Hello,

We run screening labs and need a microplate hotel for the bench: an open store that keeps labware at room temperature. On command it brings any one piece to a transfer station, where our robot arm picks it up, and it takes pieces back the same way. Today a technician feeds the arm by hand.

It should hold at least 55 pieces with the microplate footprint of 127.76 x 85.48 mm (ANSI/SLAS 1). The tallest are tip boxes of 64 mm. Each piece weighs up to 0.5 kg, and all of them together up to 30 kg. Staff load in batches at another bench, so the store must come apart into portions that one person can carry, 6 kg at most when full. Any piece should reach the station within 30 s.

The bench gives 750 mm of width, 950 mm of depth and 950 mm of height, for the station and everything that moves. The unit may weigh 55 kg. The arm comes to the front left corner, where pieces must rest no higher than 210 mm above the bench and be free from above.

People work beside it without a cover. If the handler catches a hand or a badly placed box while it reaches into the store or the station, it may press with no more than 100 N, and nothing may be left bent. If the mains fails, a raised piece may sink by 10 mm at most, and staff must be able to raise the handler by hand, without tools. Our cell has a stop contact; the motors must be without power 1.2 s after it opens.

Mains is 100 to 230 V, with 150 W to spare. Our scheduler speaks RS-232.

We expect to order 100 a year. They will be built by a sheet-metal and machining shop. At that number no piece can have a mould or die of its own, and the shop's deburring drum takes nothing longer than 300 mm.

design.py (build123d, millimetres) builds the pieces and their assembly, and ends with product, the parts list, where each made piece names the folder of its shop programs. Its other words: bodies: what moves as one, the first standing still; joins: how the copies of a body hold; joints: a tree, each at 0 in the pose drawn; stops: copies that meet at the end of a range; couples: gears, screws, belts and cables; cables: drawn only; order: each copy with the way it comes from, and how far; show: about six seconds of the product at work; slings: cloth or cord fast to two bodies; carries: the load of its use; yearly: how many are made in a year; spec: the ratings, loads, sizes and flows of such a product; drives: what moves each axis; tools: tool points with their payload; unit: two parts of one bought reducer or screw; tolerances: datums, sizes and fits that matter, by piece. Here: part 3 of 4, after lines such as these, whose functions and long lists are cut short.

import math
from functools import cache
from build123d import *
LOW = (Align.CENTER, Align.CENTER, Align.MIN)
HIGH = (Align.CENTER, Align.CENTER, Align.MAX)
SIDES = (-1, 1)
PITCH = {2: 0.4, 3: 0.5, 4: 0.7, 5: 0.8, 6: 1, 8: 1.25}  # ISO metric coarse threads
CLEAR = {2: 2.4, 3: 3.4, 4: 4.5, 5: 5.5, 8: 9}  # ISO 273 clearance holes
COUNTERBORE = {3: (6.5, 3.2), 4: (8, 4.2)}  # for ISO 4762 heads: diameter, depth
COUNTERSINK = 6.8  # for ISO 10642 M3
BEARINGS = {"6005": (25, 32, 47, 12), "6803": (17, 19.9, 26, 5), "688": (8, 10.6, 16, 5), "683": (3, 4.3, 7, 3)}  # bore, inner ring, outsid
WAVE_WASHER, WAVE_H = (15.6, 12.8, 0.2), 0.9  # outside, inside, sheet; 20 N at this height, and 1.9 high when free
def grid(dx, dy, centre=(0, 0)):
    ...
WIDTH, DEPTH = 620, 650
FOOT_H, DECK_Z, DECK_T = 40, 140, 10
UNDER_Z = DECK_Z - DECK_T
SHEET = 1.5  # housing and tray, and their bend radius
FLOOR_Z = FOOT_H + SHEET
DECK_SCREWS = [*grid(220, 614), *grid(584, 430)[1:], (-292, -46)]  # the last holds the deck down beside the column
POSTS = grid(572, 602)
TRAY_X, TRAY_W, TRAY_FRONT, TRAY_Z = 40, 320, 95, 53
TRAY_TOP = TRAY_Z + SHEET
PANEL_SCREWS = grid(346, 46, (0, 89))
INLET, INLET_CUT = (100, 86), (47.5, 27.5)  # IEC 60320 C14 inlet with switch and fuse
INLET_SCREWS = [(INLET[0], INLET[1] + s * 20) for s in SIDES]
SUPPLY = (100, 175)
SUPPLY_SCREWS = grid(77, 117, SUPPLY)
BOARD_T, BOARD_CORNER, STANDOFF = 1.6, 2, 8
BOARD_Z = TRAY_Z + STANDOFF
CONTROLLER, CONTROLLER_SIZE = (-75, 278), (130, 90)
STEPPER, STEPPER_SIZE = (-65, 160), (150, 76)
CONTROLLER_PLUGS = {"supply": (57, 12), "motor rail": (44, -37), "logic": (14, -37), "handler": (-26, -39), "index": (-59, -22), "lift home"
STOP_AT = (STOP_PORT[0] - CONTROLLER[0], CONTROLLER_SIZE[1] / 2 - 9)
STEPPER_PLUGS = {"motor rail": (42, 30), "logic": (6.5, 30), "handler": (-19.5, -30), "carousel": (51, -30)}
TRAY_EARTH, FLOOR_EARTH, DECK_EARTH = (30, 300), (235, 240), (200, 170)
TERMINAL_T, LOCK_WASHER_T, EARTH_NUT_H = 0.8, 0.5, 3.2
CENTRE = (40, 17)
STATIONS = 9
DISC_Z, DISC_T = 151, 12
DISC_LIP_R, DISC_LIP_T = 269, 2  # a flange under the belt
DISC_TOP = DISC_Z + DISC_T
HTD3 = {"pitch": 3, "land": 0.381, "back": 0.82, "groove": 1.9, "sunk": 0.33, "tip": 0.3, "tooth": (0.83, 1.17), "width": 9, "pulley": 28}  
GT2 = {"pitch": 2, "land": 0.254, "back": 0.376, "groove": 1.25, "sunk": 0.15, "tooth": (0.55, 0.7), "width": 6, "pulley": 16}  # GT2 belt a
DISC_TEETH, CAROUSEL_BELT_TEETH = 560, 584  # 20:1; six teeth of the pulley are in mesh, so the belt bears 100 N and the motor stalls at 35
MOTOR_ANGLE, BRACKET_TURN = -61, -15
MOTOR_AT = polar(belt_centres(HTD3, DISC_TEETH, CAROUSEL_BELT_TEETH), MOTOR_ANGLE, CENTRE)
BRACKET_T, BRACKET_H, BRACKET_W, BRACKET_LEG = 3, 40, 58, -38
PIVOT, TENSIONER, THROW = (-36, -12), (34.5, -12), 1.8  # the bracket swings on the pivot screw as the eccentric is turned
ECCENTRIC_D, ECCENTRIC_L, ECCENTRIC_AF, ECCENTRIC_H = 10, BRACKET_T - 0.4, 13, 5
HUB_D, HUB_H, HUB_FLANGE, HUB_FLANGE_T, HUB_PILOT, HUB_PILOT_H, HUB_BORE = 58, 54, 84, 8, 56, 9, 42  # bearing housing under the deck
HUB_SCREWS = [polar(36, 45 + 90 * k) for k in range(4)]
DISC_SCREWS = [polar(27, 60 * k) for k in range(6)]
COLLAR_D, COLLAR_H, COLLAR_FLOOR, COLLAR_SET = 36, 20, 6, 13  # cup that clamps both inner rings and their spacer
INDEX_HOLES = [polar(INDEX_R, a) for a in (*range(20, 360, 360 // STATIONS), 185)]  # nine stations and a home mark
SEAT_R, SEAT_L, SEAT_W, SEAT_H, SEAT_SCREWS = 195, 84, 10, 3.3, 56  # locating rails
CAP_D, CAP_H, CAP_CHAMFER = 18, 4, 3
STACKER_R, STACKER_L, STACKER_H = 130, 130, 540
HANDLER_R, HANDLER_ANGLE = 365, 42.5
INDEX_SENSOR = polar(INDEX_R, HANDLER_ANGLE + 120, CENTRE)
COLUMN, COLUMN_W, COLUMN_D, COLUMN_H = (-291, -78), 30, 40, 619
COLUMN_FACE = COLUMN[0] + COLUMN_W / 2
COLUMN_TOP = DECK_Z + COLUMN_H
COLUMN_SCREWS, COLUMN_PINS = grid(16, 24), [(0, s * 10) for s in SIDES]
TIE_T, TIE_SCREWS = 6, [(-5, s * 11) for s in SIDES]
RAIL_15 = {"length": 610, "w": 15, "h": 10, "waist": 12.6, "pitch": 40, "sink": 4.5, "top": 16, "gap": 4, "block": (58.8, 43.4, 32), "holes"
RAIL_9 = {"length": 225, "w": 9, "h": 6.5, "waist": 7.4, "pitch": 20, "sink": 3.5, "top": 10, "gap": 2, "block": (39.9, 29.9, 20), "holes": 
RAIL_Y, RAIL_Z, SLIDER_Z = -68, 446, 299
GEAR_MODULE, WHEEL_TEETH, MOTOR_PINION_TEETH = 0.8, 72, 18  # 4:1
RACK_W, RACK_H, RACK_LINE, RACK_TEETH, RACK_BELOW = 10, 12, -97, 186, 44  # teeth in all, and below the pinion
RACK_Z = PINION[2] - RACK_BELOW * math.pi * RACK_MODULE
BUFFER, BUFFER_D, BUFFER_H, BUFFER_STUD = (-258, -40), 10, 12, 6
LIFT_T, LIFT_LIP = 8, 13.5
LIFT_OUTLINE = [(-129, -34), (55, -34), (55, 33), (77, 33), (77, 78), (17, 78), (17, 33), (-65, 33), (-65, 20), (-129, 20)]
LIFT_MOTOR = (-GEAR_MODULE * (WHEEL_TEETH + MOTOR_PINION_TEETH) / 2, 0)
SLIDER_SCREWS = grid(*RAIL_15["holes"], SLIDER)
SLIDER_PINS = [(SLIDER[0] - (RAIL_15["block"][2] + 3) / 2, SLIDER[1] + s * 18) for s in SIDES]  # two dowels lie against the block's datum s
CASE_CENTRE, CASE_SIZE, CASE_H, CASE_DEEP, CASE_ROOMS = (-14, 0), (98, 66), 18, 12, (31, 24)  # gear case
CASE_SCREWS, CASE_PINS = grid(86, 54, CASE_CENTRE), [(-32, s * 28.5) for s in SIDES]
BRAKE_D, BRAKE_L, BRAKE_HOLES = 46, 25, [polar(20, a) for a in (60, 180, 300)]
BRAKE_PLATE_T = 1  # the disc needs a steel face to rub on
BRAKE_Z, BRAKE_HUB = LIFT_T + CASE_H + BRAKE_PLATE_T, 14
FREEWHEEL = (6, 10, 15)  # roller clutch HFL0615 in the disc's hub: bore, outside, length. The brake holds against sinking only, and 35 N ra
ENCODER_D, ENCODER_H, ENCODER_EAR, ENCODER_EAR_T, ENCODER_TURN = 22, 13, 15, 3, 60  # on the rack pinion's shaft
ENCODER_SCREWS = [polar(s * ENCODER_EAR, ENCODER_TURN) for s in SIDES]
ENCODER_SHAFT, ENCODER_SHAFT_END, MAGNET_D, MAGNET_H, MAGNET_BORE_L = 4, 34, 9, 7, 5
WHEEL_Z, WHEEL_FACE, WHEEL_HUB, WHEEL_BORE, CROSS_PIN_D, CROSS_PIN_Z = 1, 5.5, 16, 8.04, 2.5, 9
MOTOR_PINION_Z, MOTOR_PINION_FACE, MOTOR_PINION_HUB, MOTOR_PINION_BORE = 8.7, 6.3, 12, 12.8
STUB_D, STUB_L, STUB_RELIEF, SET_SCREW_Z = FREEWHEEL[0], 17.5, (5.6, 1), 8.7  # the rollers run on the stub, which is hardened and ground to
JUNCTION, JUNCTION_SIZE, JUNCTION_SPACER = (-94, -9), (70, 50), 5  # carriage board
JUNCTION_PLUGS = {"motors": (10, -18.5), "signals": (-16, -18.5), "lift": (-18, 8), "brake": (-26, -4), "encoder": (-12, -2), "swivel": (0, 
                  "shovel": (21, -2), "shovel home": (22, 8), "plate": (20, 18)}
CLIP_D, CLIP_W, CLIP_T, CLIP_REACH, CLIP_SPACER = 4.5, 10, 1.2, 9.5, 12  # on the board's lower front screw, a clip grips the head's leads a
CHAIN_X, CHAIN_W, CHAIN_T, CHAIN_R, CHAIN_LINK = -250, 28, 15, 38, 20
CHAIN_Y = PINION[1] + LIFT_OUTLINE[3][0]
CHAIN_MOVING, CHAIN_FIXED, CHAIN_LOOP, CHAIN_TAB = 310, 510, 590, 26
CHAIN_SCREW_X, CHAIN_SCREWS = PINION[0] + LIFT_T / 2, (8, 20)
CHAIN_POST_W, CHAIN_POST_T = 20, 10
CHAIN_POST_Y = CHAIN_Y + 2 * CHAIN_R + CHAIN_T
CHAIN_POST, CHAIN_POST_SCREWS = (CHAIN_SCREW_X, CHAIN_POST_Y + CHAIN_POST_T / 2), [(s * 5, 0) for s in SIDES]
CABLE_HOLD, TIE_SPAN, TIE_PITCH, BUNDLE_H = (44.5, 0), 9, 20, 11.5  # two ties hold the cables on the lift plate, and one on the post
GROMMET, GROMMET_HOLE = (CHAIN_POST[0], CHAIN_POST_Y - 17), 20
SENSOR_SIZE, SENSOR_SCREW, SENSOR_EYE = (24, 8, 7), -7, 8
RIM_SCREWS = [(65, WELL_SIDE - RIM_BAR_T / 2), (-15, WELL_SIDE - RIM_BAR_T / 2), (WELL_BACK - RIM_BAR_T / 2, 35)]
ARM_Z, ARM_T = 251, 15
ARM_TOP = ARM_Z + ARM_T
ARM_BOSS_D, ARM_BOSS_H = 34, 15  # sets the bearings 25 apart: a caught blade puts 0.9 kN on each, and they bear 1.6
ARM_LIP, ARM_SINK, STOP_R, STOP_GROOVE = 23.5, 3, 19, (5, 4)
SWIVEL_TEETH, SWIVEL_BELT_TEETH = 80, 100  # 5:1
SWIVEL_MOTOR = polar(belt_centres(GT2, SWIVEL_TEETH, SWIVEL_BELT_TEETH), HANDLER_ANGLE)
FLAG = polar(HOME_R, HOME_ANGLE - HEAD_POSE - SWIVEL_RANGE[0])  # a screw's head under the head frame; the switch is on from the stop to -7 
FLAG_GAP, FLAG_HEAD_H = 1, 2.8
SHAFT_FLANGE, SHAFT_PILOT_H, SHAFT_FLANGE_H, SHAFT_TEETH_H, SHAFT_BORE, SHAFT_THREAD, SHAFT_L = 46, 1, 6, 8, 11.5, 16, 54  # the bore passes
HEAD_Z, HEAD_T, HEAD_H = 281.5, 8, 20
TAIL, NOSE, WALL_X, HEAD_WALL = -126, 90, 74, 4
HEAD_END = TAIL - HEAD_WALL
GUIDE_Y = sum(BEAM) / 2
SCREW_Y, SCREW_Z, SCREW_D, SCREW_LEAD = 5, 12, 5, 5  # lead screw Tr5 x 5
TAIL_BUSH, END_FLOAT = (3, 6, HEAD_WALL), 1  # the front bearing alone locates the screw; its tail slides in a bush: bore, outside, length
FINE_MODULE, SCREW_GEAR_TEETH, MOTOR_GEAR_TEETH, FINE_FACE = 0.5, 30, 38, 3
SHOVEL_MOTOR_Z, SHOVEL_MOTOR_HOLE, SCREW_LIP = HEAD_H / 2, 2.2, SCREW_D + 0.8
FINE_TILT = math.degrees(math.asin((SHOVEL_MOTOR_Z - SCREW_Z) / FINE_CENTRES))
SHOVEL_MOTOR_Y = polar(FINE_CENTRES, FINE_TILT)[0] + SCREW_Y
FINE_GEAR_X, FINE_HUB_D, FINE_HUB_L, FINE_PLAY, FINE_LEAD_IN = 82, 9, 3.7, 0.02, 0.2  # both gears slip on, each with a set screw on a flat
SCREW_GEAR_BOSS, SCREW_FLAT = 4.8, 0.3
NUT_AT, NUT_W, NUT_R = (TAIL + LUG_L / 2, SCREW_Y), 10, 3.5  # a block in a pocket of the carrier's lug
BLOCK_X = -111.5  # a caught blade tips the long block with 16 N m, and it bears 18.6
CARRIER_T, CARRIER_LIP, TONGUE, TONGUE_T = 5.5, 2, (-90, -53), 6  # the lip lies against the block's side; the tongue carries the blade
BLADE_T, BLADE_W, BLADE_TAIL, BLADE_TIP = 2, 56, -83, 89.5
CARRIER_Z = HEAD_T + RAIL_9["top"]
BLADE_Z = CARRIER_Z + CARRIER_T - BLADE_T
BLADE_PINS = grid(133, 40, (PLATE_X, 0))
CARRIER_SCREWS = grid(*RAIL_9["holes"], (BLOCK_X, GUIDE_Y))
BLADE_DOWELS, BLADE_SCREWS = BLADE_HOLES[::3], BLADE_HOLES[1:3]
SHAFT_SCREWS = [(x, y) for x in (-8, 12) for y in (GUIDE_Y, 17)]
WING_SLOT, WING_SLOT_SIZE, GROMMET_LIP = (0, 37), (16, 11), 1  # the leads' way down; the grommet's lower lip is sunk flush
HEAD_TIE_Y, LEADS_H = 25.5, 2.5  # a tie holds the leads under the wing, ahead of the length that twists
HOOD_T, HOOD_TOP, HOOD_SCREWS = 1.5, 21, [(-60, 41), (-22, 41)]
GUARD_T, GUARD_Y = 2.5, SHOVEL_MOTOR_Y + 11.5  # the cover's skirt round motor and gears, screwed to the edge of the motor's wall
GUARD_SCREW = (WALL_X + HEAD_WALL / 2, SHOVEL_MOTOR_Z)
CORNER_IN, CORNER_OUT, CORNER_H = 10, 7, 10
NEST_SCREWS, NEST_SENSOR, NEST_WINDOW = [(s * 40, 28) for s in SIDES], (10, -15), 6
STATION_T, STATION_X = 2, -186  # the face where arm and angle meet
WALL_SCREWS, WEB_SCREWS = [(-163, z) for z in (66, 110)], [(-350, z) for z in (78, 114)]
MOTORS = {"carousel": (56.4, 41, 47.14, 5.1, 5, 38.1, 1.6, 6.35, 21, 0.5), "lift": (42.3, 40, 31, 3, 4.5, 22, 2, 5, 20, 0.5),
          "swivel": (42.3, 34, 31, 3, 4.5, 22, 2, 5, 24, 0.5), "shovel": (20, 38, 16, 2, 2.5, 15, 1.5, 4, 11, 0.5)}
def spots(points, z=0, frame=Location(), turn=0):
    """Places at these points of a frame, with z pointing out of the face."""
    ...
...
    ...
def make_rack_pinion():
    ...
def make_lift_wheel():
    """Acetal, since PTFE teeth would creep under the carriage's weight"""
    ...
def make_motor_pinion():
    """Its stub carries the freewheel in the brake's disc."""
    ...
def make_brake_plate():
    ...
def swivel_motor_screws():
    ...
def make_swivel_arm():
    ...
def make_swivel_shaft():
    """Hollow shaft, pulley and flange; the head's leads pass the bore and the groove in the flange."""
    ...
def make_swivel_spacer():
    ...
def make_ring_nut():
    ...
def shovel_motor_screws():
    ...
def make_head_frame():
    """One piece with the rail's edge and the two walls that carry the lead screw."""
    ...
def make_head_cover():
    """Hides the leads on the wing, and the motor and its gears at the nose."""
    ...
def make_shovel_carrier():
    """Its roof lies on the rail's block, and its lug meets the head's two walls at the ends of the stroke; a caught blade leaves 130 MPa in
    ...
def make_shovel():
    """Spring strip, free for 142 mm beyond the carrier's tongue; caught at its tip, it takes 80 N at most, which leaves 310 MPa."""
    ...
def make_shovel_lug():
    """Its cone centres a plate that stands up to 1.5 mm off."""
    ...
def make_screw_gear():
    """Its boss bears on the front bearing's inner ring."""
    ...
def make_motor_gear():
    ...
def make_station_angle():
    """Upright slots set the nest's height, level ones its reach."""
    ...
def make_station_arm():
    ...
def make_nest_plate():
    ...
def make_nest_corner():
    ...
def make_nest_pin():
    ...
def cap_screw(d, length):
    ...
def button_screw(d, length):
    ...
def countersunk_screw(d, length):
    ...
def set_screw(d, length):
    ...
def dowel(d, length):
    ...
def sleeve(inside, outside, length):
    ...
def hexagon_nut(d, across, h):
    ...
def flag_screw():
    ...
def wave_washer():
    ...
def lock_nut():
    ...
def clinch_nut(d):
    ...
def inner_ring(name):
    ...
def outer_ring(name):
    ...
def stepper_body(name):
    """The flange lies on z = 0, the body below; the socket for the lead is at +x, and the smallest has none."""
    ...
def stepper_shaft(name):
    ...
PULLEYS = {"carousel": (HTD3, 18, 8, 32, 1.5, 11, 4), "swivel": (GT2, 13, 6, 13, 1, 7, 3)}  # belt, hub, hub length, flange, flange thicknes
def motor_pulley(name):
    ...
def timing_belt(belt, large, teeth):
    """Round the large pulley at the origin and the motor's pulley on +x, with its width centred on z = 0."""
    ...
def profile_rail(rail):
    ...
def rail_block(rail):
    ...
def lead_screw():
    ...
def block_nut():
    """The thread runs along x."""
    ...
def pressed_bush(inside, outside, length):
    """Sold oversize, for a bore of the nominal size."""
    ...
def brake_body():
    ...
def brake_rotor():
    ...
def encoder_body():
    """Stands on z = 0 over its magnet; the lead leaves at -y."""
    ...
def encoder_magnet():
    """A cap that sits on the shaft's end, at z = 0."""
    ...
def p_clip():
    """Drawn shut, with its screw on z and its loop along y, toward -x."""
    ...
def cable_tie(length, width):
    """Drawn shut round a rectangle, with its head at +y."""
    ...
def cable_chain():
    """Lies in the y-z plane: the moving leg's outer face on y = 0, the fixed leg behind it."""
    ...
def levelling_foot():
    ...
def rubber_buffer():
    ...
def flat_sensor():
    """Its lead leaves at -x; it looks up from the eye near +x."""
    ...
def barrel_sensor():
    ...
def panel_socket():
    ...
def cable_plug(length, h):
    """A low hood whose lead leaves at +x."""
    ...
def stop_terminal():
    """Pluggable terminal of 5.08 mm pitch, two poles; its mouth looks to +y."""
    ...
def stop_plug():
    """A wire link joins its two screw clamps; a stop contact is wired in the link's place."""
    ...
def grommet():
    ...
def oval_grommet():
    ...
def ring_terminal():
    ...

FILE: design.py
def power_supply():
    """159 x 97 x 30, with seven screw terminals at +y."""
    with BuildPart() as supply:
        block((-48.5, 48.5), (-79.5, 62.5), (0, 30))
        block((-48.5, 48.5), (62.5, 79.5), (0, 1.5))
        block((-22, 46), (62.5, 77.5), (0, 17))
        for k in range(8):
            block((-22 + 9.5 * k, -20.5 + 9.5 * k), (62.5, 77.5), (17, 25))
        block((-22, 46), (62.5, 79.5), (25, 26.2))
        with Locations((0, -8.5, 30)):
            with GridLocations(12, 0, 7, 1):
                Box(4, 120, 2, mode=Mode.SUBTRACT)
        bore(under(SUPPLY_SCREWS, 0, Pos(-Vector(SUPPLY))), 3, 2)
    return supply.part


def mains_inlet():
    """The flange's back lies on z = 0; socket, fuse drawer and rocker lie side by side along x."""
    with BuildPart() as inlet:
        extrude(outline([(-26, -15.5), (0, -27), (26, -15.5), (26, 15.5), (0, 27), (-26, 15.5)], [2, 6, 2, 2, 6, 2]), 3)
        with BuildSketch():
            RectangleRounded(INLET_CUT[0] - 0.4, INLET_CUT[1] - 0.4, 2.3)
        extrude(amount=-24)
        extrude(outline([(-21.8, -12.3), (-10.2, -12.3), (-5.2, -7.3), (-5.2, 7.3), (-10.2, 12.3), (-21.8, 12.3)], 0, Plane.XY.offset(3)), -16.5, mode=Mode.SUBTRACT)
        with Locations((-15.5, -7, -14), (-15.5, 7, -14), (-11.5, 0, -14)):
            Box(4, 2, 15.5, align=LOW)
        with Locations((14, -7, -24), (14, 7, -24), (-11.5, 0, -24)):
            Box(4.8, 0.8, 8, align=HIGH)
        block((-3.5, 4), (-12, 12), (3, 3.8))
        extrude(outline([(-8.8, 3), (8.8, 3), (8.8, 6.5), (0, 4.5), (-8.8, 4)], 0, Plane.YZ.offset(7.5)), 12.6)
        screws = spots([(0, z - INLET[1]) for _, z in INLET_SCREWS], 3)
        bore(screws, CLEAR[3], 3)
        sink(screws, CLEAR[3], COUNTERSINK)
    return inlet.part


# ---- Where the copies stand
ON_DISC = CAROUSEL * Pos(0, 0, DISC_Z)
HUB = Pos(*CENTRE, UNDER_Z)
COLLAR = CAROUSEL * Pos(0, 0, UNDER_Z - HUB_H - COLLAR_H)
MOTOR_FACE = BRACKET * Pos(0, 0, BRACKET_H) * Rot(180, 0, 0)
CAROUSEL_ROTOR = Location((*MOTOR_AT, DECK_Z + BRACKET_H), (0, 0, MOTOR_ANGLE)) * Rot(180, 0, 0)
CAROUSEL_PULLEY = CAROUSEL_ROTOR * Pos(0, 0, 7)
ON_COLUMN = Pos(*COLUMN, DECK_Z)
RACK = Pos(COLUMN_FACE, RACK_LINE, RACK_Z)
CASE = LIFT * Pos(0, 0, LIFT_T)
LIFT_ROTOR = LIFT * Location((*LIFT_MOTOR, 0), (0, 0, 180 + 180 / MOTOR_PINION_TEETH))
BRAKE, BRAKE_DISC = LIFT * Pos(*LIFT_MOTOR, BRAKE_Z), LIFT_ROTOR * Pos(0, 0, BRAKE_Z + 0.1)
ENCODER = CASE * Pos(0, 0, CASE_H)
CARRIAGE_BOARD = LIFT * Pos(*JUNCTION, -JUNCTION_SPACER) * Rot(0, 180, 0)
CLIP_HOLE = board_holes(JUNCTION_SIZE)[2]
CLIP = CARRIAGE_BOARD * Pos(*CLIP_HOLE, BOARD_T + CLIP_SPACER)
SWIVEL_ROTOR = ARM * Location((*SWIVEL_MOTOR, 0), (0, 0, HANDLER_ANGLE))
SWIVEL_PULLEY = SWIVEL_ROTOR * Pos(0, 0, 10)
SWIVEL_HOME_AT = ARM * SWIVEL_HOME
ALONG_HEAD = HEAD * ACROSS_X
SHOVEL_SCREW = ALONG_HEAD * Location((SCREW_Y, SCREW_Z, 0), (0, 0, FINE_TILT + 8 * 360 / SCREW_GEAR_TEETH))  # both gears stand with their set screws up
SHOVEL_MOTOR = ALONG_HEAD * Pos(SHOVEL_MOTOR_Y, SHOVEL_MOTOR_Z, WALL_X)
SHOVEL_ROTOR = SHOVEL_MOTOR * Rot(0, 0, FINE_TILT + 10.5 * 360 / MOTOR_GEAR_TEETH)
SCREW_GEAR, MOTOR_GEAR = SHOVEL_SCREW * Pos(0, 0, FINE_GEAR_X), SHOVEL_ROTOR * Pos(0, 0, FINE_GEAR_X - WALL_X)
STOP_TERMINAL = TRAY * Pos(*CONTROLLER, BOARD_Z) * Pos(*STOP_AT, BOARD_T)
REAR, FRONT = -DEPTH / 2, DEPTH / 2  # along ACROSS_Y
INLET_AT = under([INLET], REAR - SHEET, TRAY * ACROSS_Y)[0]
EARTHS = [TRAY * Pos(*TRAY_EARTH, TRAY_Z), Pos(*FLOOR_EARTH, FOOT_H)]
# The inlet's earth has a nut of its own; above it lie the leads to supply and housing, and the housing's stud passes it on to the deck
OVER_NUT = SHEET + TERMINAL_T + LOCK_WASHER_T + EARTH_NUT_H
TERMINALS = [*(EARTHS[k] * Location((0, 0, z), (0, 0, turn)) for k, z, turn in ((0, SHEET, 0), (0, OVER_NUT, -60), (0, OVER_NUT + TERMINAL_T, 45), (1, SHEET, -90), (1, SHEET + TERMINAL_T, 0))),
             *under([DECK_EARTH], UNDER_Z)]
EARTH_WASHERS = lifted([TERMINALS[k] for k in (0, 2, 4, 5)], TERMINAL_T)
CHAIN_REAR = -CHAIN_POST_Y + 2
AT = {
    "Corner post": spots(POSTS, FLOOR_Z),
    "Levelling foot": spots(POSTS),
    "Foot nut": under(POSTS, FOOT_H),
    "Rim nut": under(DECK_SCREWS, UNDER_Z - SHEET),
    "Rear nut": spots(PANEL_SCREWS, REAR + SHEET, TRAY * ACROSS_Y),
    "Front nut": under(WALL_SCREWS, FRONT - SHEET, ACROSS_Y),
    "Socket nut": [p * Pos(0, 0, -SHEET) * Rot(180, 0, 0) for p in socket_screws(STATION_SOCKET_AT)],
    "Deck screw": spots([*DECK_SCREWS, *POSTS], DECK_Z),
    "Earth stud": EARTHS,
    "Earth terminal": TERMINALS,
    "Earth lock washer": EARTH_WASHERS,
    "Earth nut": lifted(EARTH_WASHERS[:3], LOCK_WASHER_T),
    "Deck earth screw": lifted(EARTH_WASHERS[3:], LOCK_WASHER_T),
    "Standoff": spots(TRAY_STANDOFFS, TRAY_Z, TRAY),
    "Board screw": spots(TRAY_STANDOFFS, BOARD_Z + BOARD_T, TRAY),
    "Supply washer": under(SUPPLY_SCREWS, TRAY_Z, TRAY),
    "Supply screw": under(SUPPLY_SCREWS, TRAY_Z - 0.8, TRAY),  # enters 1.7 mm; the supply allows 2
    "Inlet nut": spots(INLET_SCREWS, REAR, TRAY * ACROSS_Y),
    "Inlet screw": under(INLET_SCREWS, REAR - SHEET - 3, TRAY * ACROSS_Y),
    "Panel screw": under(PANEL_SCREWS, REAR - SHEET, TRAY * ACROSS_Y),
    "Panel socket": [MOTOR_SOCKET_AT, STATION_SOCKET_AT],
    "Motor socket screw": lifted(socket_screws(MOTOR_SOCKET_AT), 2),
    "Station socket screw": lifted(socket_screws(STATION_SOCKET_AT), 2),
    "Hub screw": under(HUB_SCREWS, -HUB_FLANGE_T, HUB),
    "Hub bearing": [HUB * Pos(0, 0, z) for z in (HUB_PILOT_H - BEARINGS["6005"][3], -HUB_H)],
    "Collar set screw, thread lock": [COLLAR * p for p in radial(BEARINGS["6005"][0] / 2 + 5, COLLAR_SET, (0, 90))],
    "Central screw, thread lock": under([(0, 0)], 0, COLLAR),
    "Disc screw": spots(DISC_SCREWS, DISC_T, ON_DISC),
    "Locating rail": [p * Pos(SEAT_R - STACKER_R, 0, 0) for p in STACKERS],
    "Rail cap": spots(SEAT_SCREWS_AT, DISC_T + SEAT_H, ON_DISC),
    "Locating rail screw": spots(SEAT_SCREWS_AT, DISC_T + SEAT_H + CAP_H - 0.04, ON_DISC),
    "Hole cover": spots(INDEX_HOLES, DISC_T, ON_DISC),
    "Bracket screw, thread lock": spots(BRACKET_SCREWS[:1], BRACKET_T, BRACKET),
    "Eccentric screw": spots(BRACKET_SCREWS[1:], BRACKET_T + ECCENTRIC_H, BRACKET),
    "Carousel motor screw": spots(grid(MOTORS["carousel"][2], MOTORS["carousel"][2]), BRACKET_H + MOTORS["carousel"][4], BRACKET),
    "Carousel motor nut": under(grid(MOTORS["carousel"][2], MOTORS["carousel"][2]), BRACKET_H - BRACKET_T, BRACKET),
    "Carousel pulley set screw, thread lock": [CAROUSEL_PULLEY * p for p in radial(MOTORS["carousel"][7] / 2 - 0.5 + 5, 4, [0])],
    "Well collar screw": under(RIM_SCREWS, UNDER_Z, HANDLER),
    "Column pin": spots(COLUMN_PINS, -6, ON_COLUMN),
    "Column screw": under(COLUMN_SCREWS, -DECK_T, ON_COLUMN),
    "Tie screw": spots(TIE_SCREWS, COLUMN_H + TIE_T, ON_COLUMN),
    "Post foot screw": under(CHAIN_POST_SCREWS, UNDER_Z, Pos(CHAIN_POST)),
    "Post top screw": spots(CHAIN_POST_SCREWS, COLUMN_TOP + TIE_T, Pos(CHAIN_POST)),
    "Rubber buffer": spots([BUFFER], DECK_Z) + under([BUFFER], COLUMN_TOP),

    "Lift rail screw": spots(rail_holes(RAIL_15), RAIL_15["h"] - RAIL_15["sink"], LIFT_RAIL),
    "Rack screw": spots(rack_holes(), RACK_W, RACK * ACROSS_X),
    "Lift home screw": lifted(sensor_screws([LIFT_HOME_AT]), SENSOR_SIZE[2]),
    "Chain post screw": spots([(CHAIN_SCREW_X, CHAIN_FIXED - drop) for drop in CHAIN_SCREWS], CHAIN_REAR, ACROSS_Y),
    "Chain carriage screw": spots(chain_screws(), LIFT_OUTLINE[3][0] + 2, LIFT * ACROSS_X),
    "Carriage cable tie": [LIFT * Pos(*CABLE_HOLD, (LIFT_T + BUNDLE_H) / 2) * Pos(0, s * TIE_PITCH / 2, 0) * ACROSS_Y for s in SIDES],
    "Slider screw, thread lock": spots(SLIDER_SCREWS, LIFT_T - COUNTERBORE[3][1], LIFT),
    "Slider pin": under(SLIDER_PINS, 6, LIFT),
    "Lift motor screw": spots(grid(MOTORS["lift"][2], MOTORS["lift"][2], LIFT_MOTOR), LIFT_T - COUNTERBORE[3][1], LIFT),
    "Pinion bearing": [CASE * Pos(0, 0, z) for z in (-BEARINGS["688"][3], CASE_DEEP)],
    "Cross pin": [CASE * p for p in radial(-WHEEL_HUB / 2, CROSS_PIN_Z, [90])],
    "Motor pinion set screw, thread lock": [LIFT_ROTOR * p for p in radial(MOTOR_PINION_HUB / 2, MOTOR_PINION_Z + SET_SCREW_Z, [0])],
    "Case pin": spots(CASE_PINS, -5, CASE),
    "Case screw": spots(CASE_SCREWS, CASE_H, CASE),
    "Brake screw": spots(BRAKE_HOLES, BRAKE_L, BRAKE),
    "Encoder screw": spots(ENCODER_SCREWS, ENCODER_EAR_T, ENCODER),
    "Arm pin": spots(ARM_JOINT[1], LIFT_T - 5, LIFT),
    "Arm screw, thread lock": under(ARM_JOINT[0], 0, LIFT),
    "Board spacer": spots(board_holes(JUNCTION_SIZE), -JUNCTION_SPACER, CARRIAGE_BOARD),
    "Carriage board screw": spots([p for p in board_holes(JUNCTION_SIZE) if p != CLIP_HOLE], BOARD_T, CARRIAGE_BOARD),
    "Clip screw": lifted([CLIP], 2 * CLIP_T),
    "Swivel bearing": [ARM * Pos(0, 0, z) for z in (ARM_T - BEARINGS["6803"][3], -ARM_BOSS_H)],
    "Swivel motor screw": spots(swivel_motor_screws(), ARM_T - ARM_SINK, ARM),
    "Swivel pulley set screw, thread lock": [SWIVEL_PULLEY * p for p in radial(MOTORS["swivel"][7] / 2 - 0.5 + 4, 3, [0])],
    "Swivel home screw": lifted(sensor_screws([SWIVEL_HOME_AT]), SENSOR_SIZE[2]),
    "Stop pin": spots([(-STOP_R, 0)], ARM_TOP - HEAD_Z - 3, HEAD),
    "Head screw": spots(SHAFT_SCREWS, HEAD_T - COUNTERBORE[3][1], HEAD),
    "Shovel rail screw": spots(rail_holes(RAIL_9), RAIL_9["h"] - RAIL_9["sink"], HEAD * SHOVEL_RAIL),
    "Screw bearing": [SHOVEL_SCREW * Pos(0, 0, WALL_X + HEAD_WALL - BEARINGS["683"][3])],
    "Shovel motor screw, thread lock": spots(shovel_motor_screws(), WALL_X + HEAD_WALL, ALONG_HEAD),
    "Head sensor": [HEAD * p for p in HEAD_SENSORS],
    "Head sensor screw": [HEAD * p for p in lifted(sensor_screws(HEAD_SENSORS), SENSOR_SIZE[2])],
    "Cover screw": spots(HOOD_SCREWS, HEAD_T + 6, HEAD),
    "Skirt screw": under([GUARD_SCREW], -GUARD_Y - GUARD_T, HEAD * ACROSS_Y),
    "Swivel home flag": under([FLAG], ARM_TOP + SENSOR_SIZE[2] + FLAG_GAP + FLAG_HEAD_H - HEAD_Z, HEAD),
    "Flag nut": under([FLAG], 0, HEAD),
    "Gear set screw, thread lock": [place * radial(flat_r + 3, -FINE_HUB_L / 2, [0])[0]
                                    for place, flat_r in ((SCREW_GEAR, BEARINGS["683"][0] / 2 - SCREW_FLAT), (MOTOR_GEAR, MOTORS["shovel"][7] / 2 - MOTORS["shovel"][9]))],
    "Carrier screw, thread lock": spots(CARRIER_SCREWS, CARRIER_Z + CARRIER_T, HEAD),
    "Shovel pin": spots(BLADE_DOWELS, BLADE_Z - TONGUE_T + 0.5, HEAD),
    "Shovel screw, thread lock": spots(BLADE_SCREWS, BLADE_Z + BLADE_T, HEAD),
    "Shovel lug": spots(BLADE_PINS, BLADE_Z + BLADE_T, HEAD),
    "Wall screw": spots(WALL_SCREWS, FRONT + STATION_T, ACROSS_Y),
    "Web nut": under(WEB_SCREWS, STATION_X - STATION_T, ACROSS_X),
    "Web screw": spots(WEB_SCREWS, STATION_X + STATION_T, ACROSS_X),
    "Nest screw": under(NEST_SCREWS, -STATION_T, STATION),
    "Nest corner": [STATION * p for p in CORNERS],
    "Nest pin": [STATION * p for p in lifted(NEST_PINS, CORNER_H)],
    "Nest sensor screw": [STATION * p * Rot(180, 0, 0) for p in sensor_screws([NEST_SENSOR_AT])],
}

if __name__ == "__main__":
    corner_post, foot, locating_rail, rail_cap, hole_cover = make_corner_post(), levelling_foot(), make_locating_rail(), make_rail_cap(), make_hole_cover()
    stacker_frame, left_wall, right_wall = make_stacker_frame(), make_stacker_left_wall(), make_stacker_right_wall()
    nest_corner, nest_pin, shovel_lug, sensor = make_nest_corner(), make_nest_pin(), make_shovel_lug(), flat_sensor()
    assembly = Compound(children=[
        Location() * make_housing(),  # Housing-1
        Pos(0, 0, UNDER_Z) * make_deck(),  # Deck-1
        *[p * corner_post for p in AT["Corner post"]],  # Corner post
        *[p * foot for p in AT["Levelling foot"]],  # Levelling foot
        HANDLER * Pos(0, 0, DECK_Z) * make_well_collar(),  # Well collar-1
        Pos(*GROMMET, DECK_Z) * grommet(),  # Grommet-1
        TRAY * make_tray(),  # Tray-1
        TRAY * Pos(*SUPPLY, TRAY_TOP) * power_supply(),  # Power supply-1
        INLET_AT * mains_inlet(),  # Mains inlet-1
        TRAY * Pos(*CONTROLLER, BOARD_Z) * make_controller_board(),  # Controller board-1
        TRAY * Pos(*STEPPER, BOARD_Z) * make_stepper_board(),  # Stepper board-1
        STOP_TERMINAL * stop_terminal(),  # Stop terminal-1
        STOP_TERMINAL * stop_plug(),  # Stop link plug-1
        *[p * ring_terminal() for p in AT["Earth terminal"]],  # Earth terminal
        *[p * panel_socket() for p in AT["Panel socket"]],  # Panel socket
        MOTOR_SOCKET_AT * cable_plug(56, 17),  # Motor plug-1
        STATION_SOCKET_AT * cable_plug(34, 15),  # Station plug-1
        HUB * make_bearing_housing(),  # Bearing housing-1
        *[p * outer_ring("6005") for p in AT["Hub bearing"]],  # Hub bearing outer
        *[p * inner_ring("6005") for p in AT["Hub bearing"]],  # Hub bearing inner
        ON_DISC * make_spindle(),  # Spindle-1
        HUB * Pos(0, 0, BEARINGS["6005"][3] - HUB_H) * make_hub_spacer(),  # Hub spacer-1
        COLLAR * make_spindle_collar(),  # Spindle collar-1
        ON_DISC * make_disc(),  # Disc-1
        *[p * locating_rail for p in AT["Locating rail"]],  # Locating rail
        *[p * rail_cap for p in AT["Rail cap"]],  # Rail cap
        *[p * hole_cover for p in AT["Hole cover"]],  # Hole cover
        *[p * stacker_frame for p in STACKERS],  # Stacker frame
        *[p * left_wall for p in STACKERS],  # Stacker left wall
        *[p * right_wall for p in STACKERS],  # Stacker right wall
        Pos(*INDEX_SENSOR, DISC_Z - 3) * barrel_sensor(),  # Carousel home sensor-1
        under([INDEX_SENSOR], UNDER_Z)[0] * hexagon_nut(8, 13, 4),  # Sensor nut-1
        BRACKET * make_motor_bracket(),  # Motor bracket-1
        BRACKET * Pos(*TENSIONER, BRACKET_T) * make_eccentric(),  # Eccentric-1
        MOTOR_FACE * stepper_body("carousel"),  # Carousel motor-1
        CAROUSEL_ROTOR * stepper_shaft("carousel"),  # Carousel motor shaft-1
        CAROUSEL_PULLEY * motor_pulley("carousel"),  # Carousel pulley-1
        Location((*CENTRE, (DISC_Z + DISC_LIP_T + DISC_TOP) / 2), (0, 0, MOTOR_ANGLE)) * timing_belt(HTD3, DISC_TEETH, CAROUSEL_BELT_TEETH),  # Carousel belt-1
        ON_COLUMN * make_column(),  # Column-1
        Pos(*CHAIN_POST, DECK_Z) * make_chain_post(),  # Chain post-1
        Pos(*COLUMN, COLUMN_TOP) * make_column_tie(),  # Column tie-1
        *[p * rubber_buffer() for p in AT["Rubber buffer"]],  # Rubber buffer
        LIFT_RAIL * profile_rail(RAIL_15),  # Lift rail-1
        LIFT_RAIL * Pos(SLIDER_Z - RAIL_Z, 0, 0) * rail_block(RAIL_15),  # Lift rail block-1
        RACK * make_lift_rack(),  # Lift rack-1
        LIFT_HOME_AT * sensor,  # Lift home switch-1
        Pos(CHAIN_X, CHAIN_Y, 0) * cable_chain(),  # Cable chain-1
        *[p * cable_tie(TIE_SPAN - 1, LIFT_T + BUNDLE_H) for p in AT["Carriage cable tie"]],  # Carriage cable tie
        Pos(CHAIN_POST[0], CHAIN_POST_Y + (CHAIN_POST_T - BUNDLE_H) / 2, CHAIN_FIXED - 2 * CHAIN_TAB) * cable_tie(CHAIN_POST_W, CHAIN_POST_T + BUNDLE_H),  # Post cable tie-1
        LIFT * make_lift_plate(),  # Lift plate-1
        CASE * make_gear_case(),  # Gear case-1
        *[p * outer_ring("688") for p in AT["Pinion bearing"]],  # Pinion bearing outer
        *[p * inner_ring("688") for p in AT["Pinion bearing"]],  # Pinion bearing inner
        CASE * Pos(0, 0, -BEARINGS["688"][3] - WAVE_H) * wave_washer(),  # Wave washer-1
        LIFT * make_rack_pinion(),  # Rack pinion-1
        CASE * make_lift_wheel(),  # Lift wheel-1
        LIFT * Location((*LIFT_MOTOR, 0), (0, 0, 180)) * stepper_body("lift"),  # Lift motor-1
        LIFT_ROTOR * stepper_shaft("lift"),  # Lift motor shaft-1
        LIFT_ROTOR * Pos(0, 0, MOTOR_PINION_Z) * make_motor_pinion(),  # Motor pinion-1
        BRAKE * Pos(0, 0, -BRAKE_PLATE_T) * make_brake_plate(),  # Brake plate-1
        BRAKE * brake_body(),  # Lift brake-1
        BRAKE_DISC * brake_rotor(),  # Lift brake disc-1
        BRAKE_DISC * pressed_bush(*FREEWHEEL),  # Freewheel-1
        ENCODER * encoder_body(),  # Lift encoder-1
        LIFT * Pos(0, 0, ENCODER_SHAFT_END) * encoder_magnet(),  # Lift encoder magnet-1
        CARRIAGE_BOARD * make_carriage_board(),  # Carriage board-1
        CLIP * Pos(0, 0, -CLIP_SPACER) * sleeve(3.2, 6, CLIP_SPACER),  # Clip spacer-1
        CLIP * p_clip(),  # Lead clip-1
        ARM * make_swivel_arm(),  # Swivel arm-1
        *[p * outer_ring("6803") for p in AT["Swivel bearing"]],  # Swivel bearing outer
        *[p * inner_ring("6803") for p in AT["Swivel bearing"]],  # Swivel bearing inner
        SWIVEL_ROTOR * Rot(0, 0, 180) * stepper_body("swivel"),  # Swivel motor-1
        SWIVEL_ROTOR * stepper_shaft("swivel"),  # Swivel motor shaft-1
        SWIVEL_PULLEY * motor_pulley("swivel"),  # Swivel pulley-1
        HANDLER * Pos(0, 0, HEAD_Z - SHAFT_FLANGE_H - SHAFT_TEETH_H / 2) * timing_belt(GT2, SWIVEL_TEETH, SWIVEL_BELT_TEETH),  # Swivel belt-1
        SWIVEL_HOME_AT * sensor,  # Swivel home switch-1
        HEAD * make_swivel_shaft(),  # Swivel shaft-1
        ARM * Pos(0, 0, BEARINGS["6803"][3] - ARM_BOSS_H) * make_swivel_spacer(),  # Swivel spacer-1
        ARM * Pos(0, 0, -ARM_BOSS_H) * make_ring_nut(),  # Ring nut, thread lock-1
        HEAD * make_head_frame(),  # Head frame-1
        ALONG_HEAD * Pos(SCREW_Y, SCREW_Z, HEAD_END) * pressed_bush(*TAIL_BUSH),  # Tail bush-1
        HEAD * make_head_cover(),  # Head cover-1
        HEAD * Pos(WING_SLOT) * oval_grommet(),  # Head grommet-1
        HEAD * Pos(0, HEAD_TIE_Y, (HEAD_T - LEADS_H) / 2) * ACROSS_Y * cable_tie(TIE_SPAN - 1, HEAD_T + LEADS_H),  # Head cable tie-1
        *[p * sensor for p in AT["Head sensor"]],  # Head sensor
        HEAD * SHOVEL_RAIL * profile_rail(RAIL_9),  # Shovel rail-1
        HEAD * Pos(BLOCK_X, GUIDE_Y, HEAD_T) * rail_block(RAIL_9),  # Shovel rail block-1
        *[p * outer_ring("683") for p in AT["Screw bearing"]],  # Screw bearing outer
        *[p * inner_ring("683") for p in AT["Screw bearing"]],  # Screw bearing inner
        SHOVEL_SCREW * lead_screw(),  # Lead screw-1
        HEAD * Pos(*NUT_AT, SCREW_Z) * block_nut(),  # Lead screw nut-1
        SCREW_GEAR * make_screw_gear(),  # Screw gear-1
        SHOVEL_MOTOR * stepper_body("shovel"),  # Shovel motor-1
        SHOVEL_ROTOR * stepper_shaft("shovel"),  # Shovel motor shaft-1
        MOTOR_GEAR * make_motor_gear(),  # Motor gear-1
        HEAD * make_shovel_carrier(),  # Shovel carrier-1
        HEAD * Pos(0, 0, BLADE_Z) * make_shovel(),  # Shovel-1
        *[p * shovel_lug for p in AT["Shovel lug"]],  # Shovel lug
        Location() * make_station_angle(),  # Station angle-1
        Location() * make_station_arm(),  # Station arm-1
        STATION * make_nest_plate(),  # Nest plate-1
        *[p * nest_corner for p in AT["Nest corner"]],  # Nest corner
        *[p * nest_pin for p in AT["Nest pin"]],  # Nest pin
        STATION * NEST_SENSOR_AT * sensor,  # Nest sensor-1
        *[p * hexagon_nut(8, 13, 4) for p in AT["Foot nut"]],  # Foot nut
        *[p * hexagon_nut(4, 7, EARTH_NUT_H) for p in AT["Earth nut"]],  # Earth nut
        *[p * sleeve(4.3, 8, LOCK_WASHER_T) for p in AT["Earth lock washer"]],  # Earth lock washer
        *[p * button_screw(4, 8) for p in AT["Deck earth screw"]],  # Deck earth screw
        *[p * clinch_nut(5) for p in AT["Rim nut"]],  # Rim nut
        *[p * clinch_nut(4) for p in AT["Rear nut"]],  # Rear nut
        *[p * clinch_nut(4) for p in AT["Front nut"]],  # Front nut
        *[p * clinch_nut(4) for p in AT["Web nut"]],  # Web nut
        *[p * clinch_nut(3) for p in AT["Socket nut"]],  # Socket nut
        *[p * clinch_nut(3) for p in AT["Inlet nut"]],  # Inlet nut
        *[p * dowel(4, 12) for p in AT["Earth stud"]],  # Earth stud
        *[p * sleeve(3, 4.2, STANDOFF) for p in AT["Standoff"]],  # Standoff
        *[p * button_screw(5, 16) for p in AT["Deck screw"]],  # Deck screw
        *[p * button_screw(5, 20) for p in AT["Disc screw"]],  # Disc screw
        *[p * button_screw(5, 16) for p in AT["Tie screw"]],  # Tie screw
        *[p * cap_screw(5, 16) for p in AT["Hub screw"]],  # Hub screw
        *[p * cap_screw(5, 20) for p in AT["Column screw"]],  # Column screw
        *[p * cap_screw(8, 20) for p in AT["Central screw, thread lock"]],  # Central screw, thread lock
        *[p * button_screw(4, 8) for p in AT["Panel screw"]],  # Panel screw
        *[p * button_screw(4, 8) for p in AT["Wall screw"]],  # Wall screw
        *[p * button_screw(4, 6) for p in AT["Web screw"]],  # Web screw
        *[p * button_screw(4, 6) for p in AT["Nest screw"]],  # Nest screw
        *[p * cap_screw(4, 16) for p in AT["Carousel motor screw"]],  # Carousel motor screw
        *[p * lock_nut() for p in AT["Carousel motor nut"]],  # Carousel motor nut
        *[p * button_screw(4, 12) for p in AT["Bracket screw, thread lock"]],  # Bracket screw, thread lock
        *[p * button_screw(4, 12) for p in AT["Post top screw"]],  # Post top screw
        *[p * cap_screw(4, 16) for p in AT["Eccentric screw"]],  # Eccentric screw
        *[p * cap_screw(4, 16) for p in AT["Post foot screw"]],  # Post foot screw
        *[p * cap_screw(4, 16) for p in AT["Arm screw, thread lock"]],  # Arm screw, thread lock
        *[p * cap_screw(4, 25) for p in AT["Case screw"]],  # Case screw
        *[p * button_screw(3, 4) for p in AT["Supply screw"]],  # Supply screw
        *[p * sleeve(3.1, 6.2, 0.8) for p in AT["Supply washer"]],  # Supply washer
        *[p * button_screw(3, 8) for p in AT["Board screw"]],  # Board screw
        *[p * button_screw(3, 8) for p in AT["Motor socket screw"]],  # Motor socket screw
        *[p * button_screw(3, 8) for p in AT["Station socket screw"]],  # Station socket screw
        *[p * button_screw(3, 8) for p in AT["Chain post screw"]],  # Chain post screw
        *[p * button_screw(3, 8) for p in AT["Chain carriage screw"]],  # Chain carriage screw
        *[p * cap_screw(3, 8) for p in AT["Slider screw, thread lock"]],  # Slider screw, thread lock
        *[p * cap_screw(3, 8) for p in AT["Lift motor screw"]],  # Lift motor screw
        *[p * cap_screw(3, 8) for p in AT["Encoder screw"]],  # Encoder screw
        *[p * cap_screw(3, 8) for p in AT["Shovel rail screw"]],  # Shovel rail screw
        *[p * cap_screw(3, 8) for p in AT["Shovel screw, thread lock"]],  # Shovel screw, thread lock
        *[p * cap_screw(3, 8) for p in AT["Carrier screw, thread lock"]],  # Carrier screw, thread lock
        *[p * cap_screw(3, 10) for p in AT["Head screw"]],  # Head screw
        *[p * cap_screw(3, 12) for p in AT["Lift rail screw"]],  # Lift rail screw
        *[p * cap_screw(3, 12) for p in AT["Lift home screw"]],  # Lift home screw
        *[p * cap_screw(3, 12) for p in AT["Carriage board screw"]],  # Carriage board screw
        *[p * cap_screw(3, 12) for p in AT["Swivel home screw"]],  # Swivel home screw
        *[p * cap_screw(3, 12) for p in AT["Head sensor screw"]],  # Head sensor screw
        *[p * cap_screw(3, 12) for p in AT["Cover screw"]],  # Cover screw
        *[p * cap_screw(3, 12) for p in AT["Nest sensor screw"]],  # Nest sensor screw
        *[p * cap_screw(3, 16) for p in AT["Well collar screw"]],  # Well collar screw
        *[p * cap_screw(3, 16) for p in AT["Rack screw"]],  # Rack screw
        *[p * cap_screw(3, 16) for p in AT["Swivel motor screw"]],  # Swivel motor screw
        *[p * cap_screw(3, 30) for p in AT["Brake screw"]],  # Brake screw
        *[p * cap_screw(3, 30) for p in AT["Clip screw"]],  # Clip screw
        *[p * cap_screw(2, 6) for p in AT["Shovel motor screw, thread lock"]],  # Shovel motor screw, thread lock
        *[p * cap_screw(2, 6) for p in AT["Skirt screw"]],  # Skirt screw
        *[p * flag_screw() for p in AT["Swivel home flag"]],  # Swivel home flag
        *[p * hexagon_nut(4, 7, EARTH_NUT_H) for p in AT["Flag nut"]],  # Flag nut
        *[p * countersunk_screw(3, 16) for p in AT["Locating rail screw"]],  # Locating rail screw
        *[p * countersunk_screw(3, 10) for p in AT["Inlet screw"]],  # Inlet screw
        *[p * set_screw(4, 5) for p in AT["Collar set screw, thread lock"]],  # Collar set screw, thread lock
        *[p * set_screw(4, 5) for p in AT["Carousel pulley set screw, thread lock"]],  # Carousel pulley set screw, thread lock
        *[p * set_screw(3, 4) for p in AT["Motor pinion set screw, thread lock"]],  # Motor pinion set screw, thread lock
        *[p * set_screw(3, 4) for p in AT["Swivel pulley set screw, thread lock"]],  # Swivel pulley set screw, thread lock
        *[p * set_screw(2, 3) for p in AT["Gear set screw, thread lock"]],  # Gear set screw, thread lock
        *[p * dowel(4, 12) for p in AT["Column pin"]],  # Column pin
        *[p * dowel(4, 12) for p in AT["Stop pin"]],  # Stop pin
        *[p * dowel(3, 10) for p in AT["Case pin"]],  # Case pin
        *[p * dowel(3, 10) for p in AT["Arm pin"]],  # Arm pin
        *[p * dowel(3, 10) for p in AT["Slider pin"]],  # Slider pin
        *[p * dowel(3, 8) for p in AT["Shovel pin"]],  # Shovel pin
        *[p * dowel(CROSS_PIN_D, WHEEL_HUB) for p in AT["Cross pin"]],  # Cross pin
        *[p * sleeve(3.2, 6, JUNCTION_SPACER) for p in AT["Board spacer"]],  # Board spacer
    ])


# ---- The product
STANDARD = {
    "ISO4035 M8": ["Foot nut"],
    "ISO4032 M4": ["Earth nut", "Flag nut"],
    "ISO4017 M4x12": ["Swivel home flag"],
    "CLINCH M5": ["Rim nut"],
    "CLINCH M4": ["Rear nut", "Front nut"],
    "CLINCH M3": ["Socket nut", "Inlet nut"],
    "STUD M4x12": ["Earth stud"],
    "STANDOFF M3x8": ["Standoff"],
    "ISO7380 M5x16": ["Deck screw", "Tie screw"],
    "ISO7380 M5x20": ["Disc screw"],
    "ISO4762 M5x16": ["Hub screw"],
    "ISO4762 M5x20": ["Column screw"],
    "ISO4762 M8x20": ["Central screw, thread lock"],
    "ISO7380 M4x8": ["Panel screw", "Wall screw", "Deck earth screw"],
    "ISO7380 M4x6": ["Nest screw", "Web screw"],
    "ISO10511 M4": ["Carousel motor nut"],
    "ISO7380 M4x12": ["Bracket screw, thread lock", "Post top screw"],
    "ISO4762 M4x16": ["Eccentric screw", "Post foot screw", "Arm screw, thread lock", "Carousel motor screw"],
    "ISO4762 M4x25": ["Case screw"],
    "ISO7380 M3x4": ["Supply screw"],
    "ISO7380 M3x8": ["Board screw", "Motor socket screw", "Station socket screw", "Chain post screw", "Chain carriage screw"],
    "ISO4762 M3x8": ["Slider screw, thread lock", "Lift motor screw", "Encoder screw", "Shovel rail screw", "Carrier screw, thread lock", "Shovel screw, thread lock"],
    "ISO4762 M3x10": ["Head screw"],
    "ISO4762 M3x12": ["Lift rail screw", "Lift home screw", "Carriage board screw", "Swivel home screw", "Head sensor screw", "Cover screw", "Nest sensor screw"],
    "ISO4762 M3x16": ["Well collar screw", "Rack screw", "Swivel motor screw"],
    "ISO4762 M3x30": ["Brake screw", "Clip screw"],
    "ISO4762 M2x6": ["Shovel motor screw, thread lock", "Skirt screw"],
    "ISO10642 M3x10": ["Inlet screw"],
    "ISO10642 M3x16": ["Locating rail screw"],
    "ISO4026 M4x5": ["Collar set screw, thread lock", "Carousel pulley set screw, thread lock"],
    "ISO4026 M3x4": ["Motor pinion set screw, thread lock", "Swivel pulley set screw, thread lock"],
    "ISO4026 M2x3": ["Gear set screw, thread lock"],
    "ISO2338 4x12": ["Column pin", "Stop pin"],
    "ISO2338 3x10": ["Case pin", "Arm pin", "Slider pin"],
    "ISO2338 3x8": ["Shovel pin"],
    "ISO2338 2.5x16": ["Cross pin"],
}
BEARING_PLACES = {"Hub bearing": "6005", "Pinion bearing": "688", "Swivel bearing": "6803", "Screw bearing": "683"}
ALUMINIUM, STAINLESS, DARK = "aluminium 6061-T6", "stainless steel 304", "#4a4c50 anodised aluminium"
UP, DOWN, RIGHT, LEFT = [0, 0, 1], [0, 0, -1], [1, 0, 0], [-1, 0, 0]


def xyz(v):
    return [round(c, 4) for c in v]


def axis(place, sign=1):
    return xyz(Plane(place).z_dir * sign)


def copies(*names):
    """Every copy of these pieces."""
    def count(name):
        return STATIONS if name.startswith("Stacker") else len(AT.get(name.removesuffix(" inner").removesuffix(" outer"), [0]))
    return [f"{name}-{k + 1}" for name in names for k in range(count(name))]


def thread(start, end, d, male=False, pitch=None):
    return {"male": male, "d": d, "pitch": pitch or PITCH[d], "from": xyz(start), "to": xyz(end)}


def made(name, material, finish, **more):
    return {name: {"folder": name.split(",")[0].lower().replace(" ", "_"), "material": material, "finish": finish, **more}}


def bought(name, what, material, finish, grams, **more):
    return {name: {"bought": what, "material": material, "finish": finish, "grams": grams, **more}}


def stepper(name, what, grams):
    _, _, square, hole, deep = MOTORS[name][:5]
    threads = [thread((x, y, 0), (x, y, -deep), hole) for x, y in grid(square, square)] if hole in PITCH else []
    return {**bought(f"{name.title()} motor", what, "laminated steel", "black paint", grams[0], threads=threads),
            **bought(f"{name.title()} motor shaft", what, "stainless steel 303", "ground steel", grams[1])}


def guide(name, rail, what, grams):
    threads = [thread((x, y, rail["top"]), (x, y, rail["top"] - rail["deep"]), 3) for x, y in grid(*rail["holes"])]
    return {**bought(name, what, "bearing steel", "ground steel", grams[0]), **bought(f"{name} block", what, "bearing steel", "ground steel", grams[1], threads=threads)}


def pulley(name, what, grams):
    hub, hub_l, screw = *PULLEYS[name][1:3], PULLEYS[name][6]
    return bought(f"{name.title()} pulley", what, "aluminium 6061", "aluminium", grams, threads=[thread((MOTORS[name][7] / 2, 0, hub_l / 2), (hub / 2, 0, hub_l / 2), screw)])


def close_faces(datums, *points, within=0.02):
    """Plane faces whose places count."""
    return {"general": "ISO 2768-mK", "datums": [xyz(p) for p in datums], "features": [{"at": xyz(p), "place": within} for p in points]}


def bearing_seats(face, d, *heights, shoulders=()):
    """Seats on the piece's z axis, held to the face that it bears on and to the first of them."""
    drawing = close_faces([face, (d / 2, 0, heights[0])], *[(d / 2 - 0.5, 0, z) for z in shoulders])
    drawing["features"] += [{"at": [d / 2, 0, z], "size": "JS7", "position": 0.03, "ra": 1.6} for z in heights]
    return drawing


def journal(shoulder, d, band, z, ra=0.8):
    """A bearing journal on the piece's z axis, held to its shoulder; the band is a fit, or under and over the drawn size."""
    drawing = close_faces([shoulder, (d / 2, 0, z)])
    drawing["features"] += [{"at": [d / 2, 0, z], "size": band, "position": 0.02, "ra": ra}]
    return drawing


def spacer_length(profile):
    (d, _), _, (outside, length), _ = profile
    return close_faces([((d + outside) / 4, 0, 0)], ((d + outside) / 4, 0, length))


def put(names, way=UP, travel=40, **more):
    return {"put": [c for n in names for c in ([n] if n[0] == "@" or n[-1].isdigit() else copies(n))], "from": way, "travel": travel, **more}


def fit(*names, travel=None):
    """Screws, nuts and pins go in along their own axis; those that share a direction, in one step."""
    steps = []
    for name in names:
        ways = {}
        for copy, place in zip(copies(name), AT[name]):
            ways.setdefault(tuple(axis(place)), []).append(copy)
        steps += [put(group, list(way), travel or 32) for way, group in ways.items()]
    return steps


def from_inside(*names):
    """Nuts that are pressed into the housing come down through its open top."""
    return [{"put": [copy], "path": [xyz(Vector(axis(place)) * 8), [-place.position.X / 4, -place.position.Y / 4, 0], [0, 0, 120]]}
            for name in names for copy, place in zip(copies(name), AT[name])]


def bearing(name, k, way):
    return put([f"{name} outer-{k}", f"{name} inner-{k}"], way, 20)


def group(name, *steps):
    return {"group": name, "steps": list(steps)}


def pairs(name, other, kind):
    return [[copy, other, kind] for copy in copies(name)]


def way(body, corners, radius, frame=Location()):
    """A cable's points and directions along these corners, each rounded to the radius."""
    corners = [(frame * Pos(c)).position for c in corners]
    ways = [(b - a).normalized() for a, b in zip(corners, corners[1:])]
    points = [(corners[0], ways[0])]
    for corner, a, b in zip(corners[1:], ways, ways[1:]):
        back = radius * math.tan(math.radians(a.get_angle(b)) / 2)
        points += [(corner - a * back, a), (corner + b * back, b)]
    points.append((corners[-1], ways[-1]))
    return [[body, xyz(p), xyz(d)] for k, (p, d) in enumerate(points) if k == 0 or (p - points[k - 1][0]).length > 1]


def cable(d, finish, *ways):
    return {"d": d, "finish": finish, "through": [point for w in ways for point in w]}

def plug(board, name, h, aside=(0, 0)):
    """A point this far above a board's plug."""
    place, plugs = {"controller": (TRAY * Pos(*CONTROLLER, BOARD_Z), CONTROLLER_PLUGS), "stepper": (TRAY * Pos(*STEPPER, BOARD_Z), STEPPER_PLUGS),
                    "carriage": (CARRIAGE_BOARD, JUNCTION_PLUGS)}[board]
    return tuple((place * Pos(*plugs[name], BOARD_T + h) * Pos(*aside)).position)


def leaves(board, name, h, aside=(0, 0)):
    return [plug(board, name, PLUG_H, aside), plug(board, name, h, aside)]


def enters(board, name, h, aside=(0, 0)):
    return leaves(board, name, h, aside)[::-1]


def at(place, *point):
    return tuple((place * Pos(point)).position)


def terminal(k, out=0):
    """The supply's screw terminals, from the left: +V, +V, -V, -V, earth, N, L."""
    return at(TRAY * Pos(*SUPPLY, TRAY_TOP), 9.5 * k - 16.5, 72 + out, 19.5)


def crimp(k, out=0):
    """In the barrel of an earth terminal, or this far in front of it."""
    return at(TERMINALS[k], 16 + out, 0, 2.2)


def motor_lead(name, place, out=0):
    side, length = MOTORS[name][:2]
    return at(place, side / 2 + 4 + out, 0, 4.2 - length)


def sensor_lead(place, out=0):
    return at(place, -SENSOR_SIZE[0] / 2 - out, 0, SENSOR_SIZE[2] / 2)


def through_chain(d, board, approach, lane, low, name):
    """From its plug in the base up through grommet and chain, then under the gear case into the carriage board."""
    fixed, moving, over, end = CHAIN_POST_Y - CHAIN_T / 2, CHAIN_Y + CHAIN_T / 2, CHAIN_LOOP + CHAIN_R, plug("carriage", name, 3.3, (0, -2))
    post, x = GROMMET[0] + lane, CHAIN_X + 4 + lane
    rise = [(post, GROMMET[1], approach[-1][2]), (post, GROMMET[1], DECK_Z + 30), (post, fixed, DECK_Z + 90), (post, fixed, CHAIN_FIXED - 42), (x, fixed, CHAIN_FIXED - 8), (x, fixed, CHAIN_FIXED)]
    drop = [(x, moving, CHAIN_MOVING), (x, moving, CABLE_STEP), (x, moving - 40, CABLE_STEP), (x, moving - 40, low), (*end[:2], low), end]
    loop = [(x, fixed, CHAIN_LOOP - 20), (x, fixed, over), (x, moving, over), (x, moving, CHAIN_LOOP - 20)]
    return cable(d, JACKET, way("frame", [plug(board, "handler", PLUG_H), *approach, *rise], 3 * d), way("frame", loop, CHAIN_R), way("carriage", drop, 3 * d))


def through_swivel(d, start, lane, name, h, slack):
    """From the head down the wing's slot, under the tie, along the flange's groove and through the shaft, then in a slack loop to the clip and the carriage board."""
    inside = [*start, (lane, LEADS_DROP, start[-1][2]), (lane, LEADS_DROP, -LEADS_H / 2), (lane, 0, -LEADS_H / 2), (lane, 0, -SHAFT_L - 2)]
    below, above = at(HEAD, lane, 0, -SHAFT_L - 28), plug("carriage", name, h)
    loop = [below, (*below[:2], SLACK_Z + slack), (*above[:2], SLACK_Z + slack), *enters("carriage", name, h)]
    return cable(d, "white rubber", way("head", inside, 3 * d, HEAD), way("carriage", loop, 3 * d))


AHEAD, BEHIND = axis(ALONG_HEAD), axis(ALONG_HEAD, -1)
STACKER_GROUPS = [group(f"stacker {k + 1}", put([f"Stacker frame-{k + 1}"]), put([f"Stacker left wall-{k + 1}"], xyz(Plane(p).y_dir)),
                        put([f"Stacker right wall-{k + 1}"], xyz(-Plane(p).y_dir))) for k, p in enumerate(STACKERS)]
ORDER = [
    put(["Housing"]), *from_inside("Rim nut", "Rear nut", "Front nut", "Socket nut"), put(["Earth stud-2"], DOWN),
    *[put([copy]) for copy in ("Earth terminal-4", "Earth terminal-5", "Earth lock washer-3", "Earth nut-3")],
    put(["Corner post"], UP, 100), put(["Foot nut"], DOWN), put(["Levelling foot"], DOWN),
    put(["Panel socket-2"], [0, -1, 0]), *fit("Station socket screw"),
    group("hub", put(["Bearing housing"]), bearing("Hub bearing", 1, UP)),
    group("carrier", put(["Shovel carrier"]), *fit("Shovel pin"), put(["Lead screw nut"])),
    group("flag", put(["Swivel home flag"]), put(["Flag nut"])),
    group("head", put(["Head frame"]), put(["Head grommet"]), put(["Swivel shaft"], DOWN), *fit("Head screw"), put(["Stop pin"], DOWN), put(["@flag"], DOWN),
          put(["Shovel rail"]), *fit("Shovel rail screw"), put(["Shovel rail block"], BEHIND, 50), put(["@carrier"]), *fit("Carrier screw, thread lock"),
          bearing("Screw bearing", 1, AHEAD), put(["Lead screw"], BEHIND, 220), put(["Tail bush"], BEHIND, 10),
          {"put": copies("Shovel motor", "Shovel motor shaft"), "path": [xyz(Vector(BEHIND) * 11.3), [0, 0, 30]]}, *fit("Shovel motor screw, thread lock"),
          put(["Screw gear"], AHEAD, 15), put(["Motor gear"], AHEAD, 15), *fit("Gear set screw, thread lock"),
          put(["Head sensor"]), *fit("Head sensor screw"), {"put": copies("Head cable tie"), "in_place": "tied"}, put(["Head cover"]), *fit("Cover screw", "Skirt screw"),
          group("blade", put(["Shovel"]), put(["Shovel lug"])), put(["@blade"]), *fit("Shovel screw, thread lock")),
    group("swivel motor", put(["Swivel motor", "Swivel motor shaft"]), put(["Swivel pulley"]), *fit("Swivel pulley set screw, thread lock")),
    group("swivel", put(["Swivel arm"]), bearing("Swivel bearing", 1, UP), put(["@swivel motor"], DOWN), *fit("Swivel motor screw"),
          put(["Swivel home switch"]), *fit("Swivel home screw"), put(["@head"], UP, 65), put(["Swivel spacer"], DOWN), bearing("Swivel bearing", 2, DOWN), put(["Ring nut, thread lock"], DOWN),
          {"put": copies("Swivel belt"), "in_place": "wound"}),  # the endless belt comes down with the shaft and is then worked onto the pulley
    group("lift drive", put(["Lift plate"]), put(["Case pin", "Arm pin"], RIGHT), put(["Slider pin"], LEFT), put(["Wave washer"], RIGHT), bearing("Pinion bearing", 1, RIGHT),
          put(["Lift motor", "Lift motor shaft"], LEFT), *fit("Lift motor screw"), put(["Motor pinion"], RIGHT), *fit("Motor pinion set screw, thread lock"),
          put(["Rack pinion"], LEFT, 60), put(["Lift wheel"], RIGHT), put(["Cross pin"], UP),
          bearing("Pinion bearing", 2, RIGHT), put(["Gear case"], RIGHT), *fit("Case screw"),
          put(["Lift encoder magnet"], RIGHT), put(["Lift encoder"], RIGHT), *fit("Encoder screw"),
          put(["Brake plate"], RIGHT), group("brake disc", put(["Lift brake disc"]), put(["Freewheel"], LEFT)), put(["@brake disc"], RIGHT), put(["Lift brake"], RIGHT), *fit("Brake screw"),
          put(["@swivel"], RIGHT, 90), *fit("Arm screw, thread lock"),
          put(["Board spacer"], LEFT), {"put": copies("Carriage board"), "path": [[-6, 0, 0], [0, 0, -70]]}, *fit("Carriage board screw"),
          put(["Clip spacer"], LEFT), put(["Lead clip"], LEFT), *fit("Clip screw")),
    group("column", put(["Column"]), put(["Column pin"], DOWN), put(["Lift rail"], RIGHT), *fit("Lift rail screw"), put(["Lift rail block"], DOWN, 200),
          put(["Lift rack"], RIGHT), *fit("Rack screw"), put(["@lift drive"], RIGHT, 100), *fit("Slider screw, thread lock")),
    group("deck", put(["Deck"]), put(["@hub"], DOWN), *fit("Hub screw"), put(["Spindle"], UP, 100), put(["Hub spacer"], DOWN, 70), bearing("Hub bearing", 2, DOWN),
          put(["Spindle collar"], DOWN), *fit("Central screw, thread lock", "Collar set screw, thread lock"),
          put(["Carousel home sensor"], DOWN), put(["Sensor nut"], DOWN), put(["Lift home switch"], DOWN), *fit("Lift home screw"),
          put(["Earth terminal-6"], DOWN), put(["Earth lock washer-4"], DOWN), *fit("Deck earth screw"),
          put(["Well collar"]), *fit("Well collar screw"), put(["Grommet"]), put(["Rubber buffer-1"]), put(["Panel socket-1"]), *fit("Motor socket screw"),
          put(["@column"], UP, 80), *fit("Column screw"),
          group("chain", put(["Chain post"]), put(["Cable chain"], [0, -1, 0]), *fit("Chain post screw")), put(["@chain"], RIGHT, 60), *fit("Post foot screw", "Chain carriage screw"),
          {"put": copies("Carriage cable tie", "Post cable tie"), "in_place": "tied"},
          group("tie", put(["Column tie"]), put(["Rubber buffer-2"], DOWN)), put(["@tie"]), *fit("Tie screw", "Post top screw")),
    put(["@deck"], UP, 120), *fit("Deck screw"),
    group("disc", put(["Disc"]), put(["Hole cover"]), put(["Locating rail"]), put(["Rail cap"]), *fit("Locating rail screw")), put(["@disc"], UP, 700), *fit("Disc screw"),
    put(["Motor bracket"]), {"put": copies("Eccentric"), "path": [[0, 0, 6], xyz(Plane(BRACKET).x_dir * 20), [0, 0, 60]]}, *fit("Bracket screw, thread lock", "Eccentric screw"),
    group("carousel motor", put(["Carousel motor", "Carousel motor shaft"]), put(["Carousel pulley"], DOWN), *fit("Carousel pulley set screw, thread lock")),
    put(["@carousel motor"], UP, 50), *fit("Carousel motor screw"),
    *[{"put": [nut], "path": [[0, 0, -8.4], xyz(Plane(BRACKET).x_dir * math.copysign(40, x))]} for nut, (x, _) in zip(copies("Carousel motor nut"), grid(1, 1))],
    {"put": copies("Carousel belt"), "in_place": "wound"},  # the endless belt is dropped over the disc and slipped under the pulley
    put(["Motor plug"]),
    group("tray", put(["Tray"]), put(["Standoff", "Earth stud-1"], DOWN), *fit("Inlet nut", travel=60), put(["Power supply"]), *fit("Supply washer", "Supply screw"),
          group("controller", put(["Controller board"]), put(["Stop terminal"])), put(["@controller"]), put(["Stepper board"]), *fit("Board screw"), put(["Mains inlet"], [0, 1, 0]), *fit("Inlet screw"),
          *[put([copy]) for copy in ("Earth terminal-1", "Earth lock washer-1", "Earth nut-1", "Earth terminal-2", "Earth terminal-3", "Earth lock washer-2", "Earth nut-2")]),
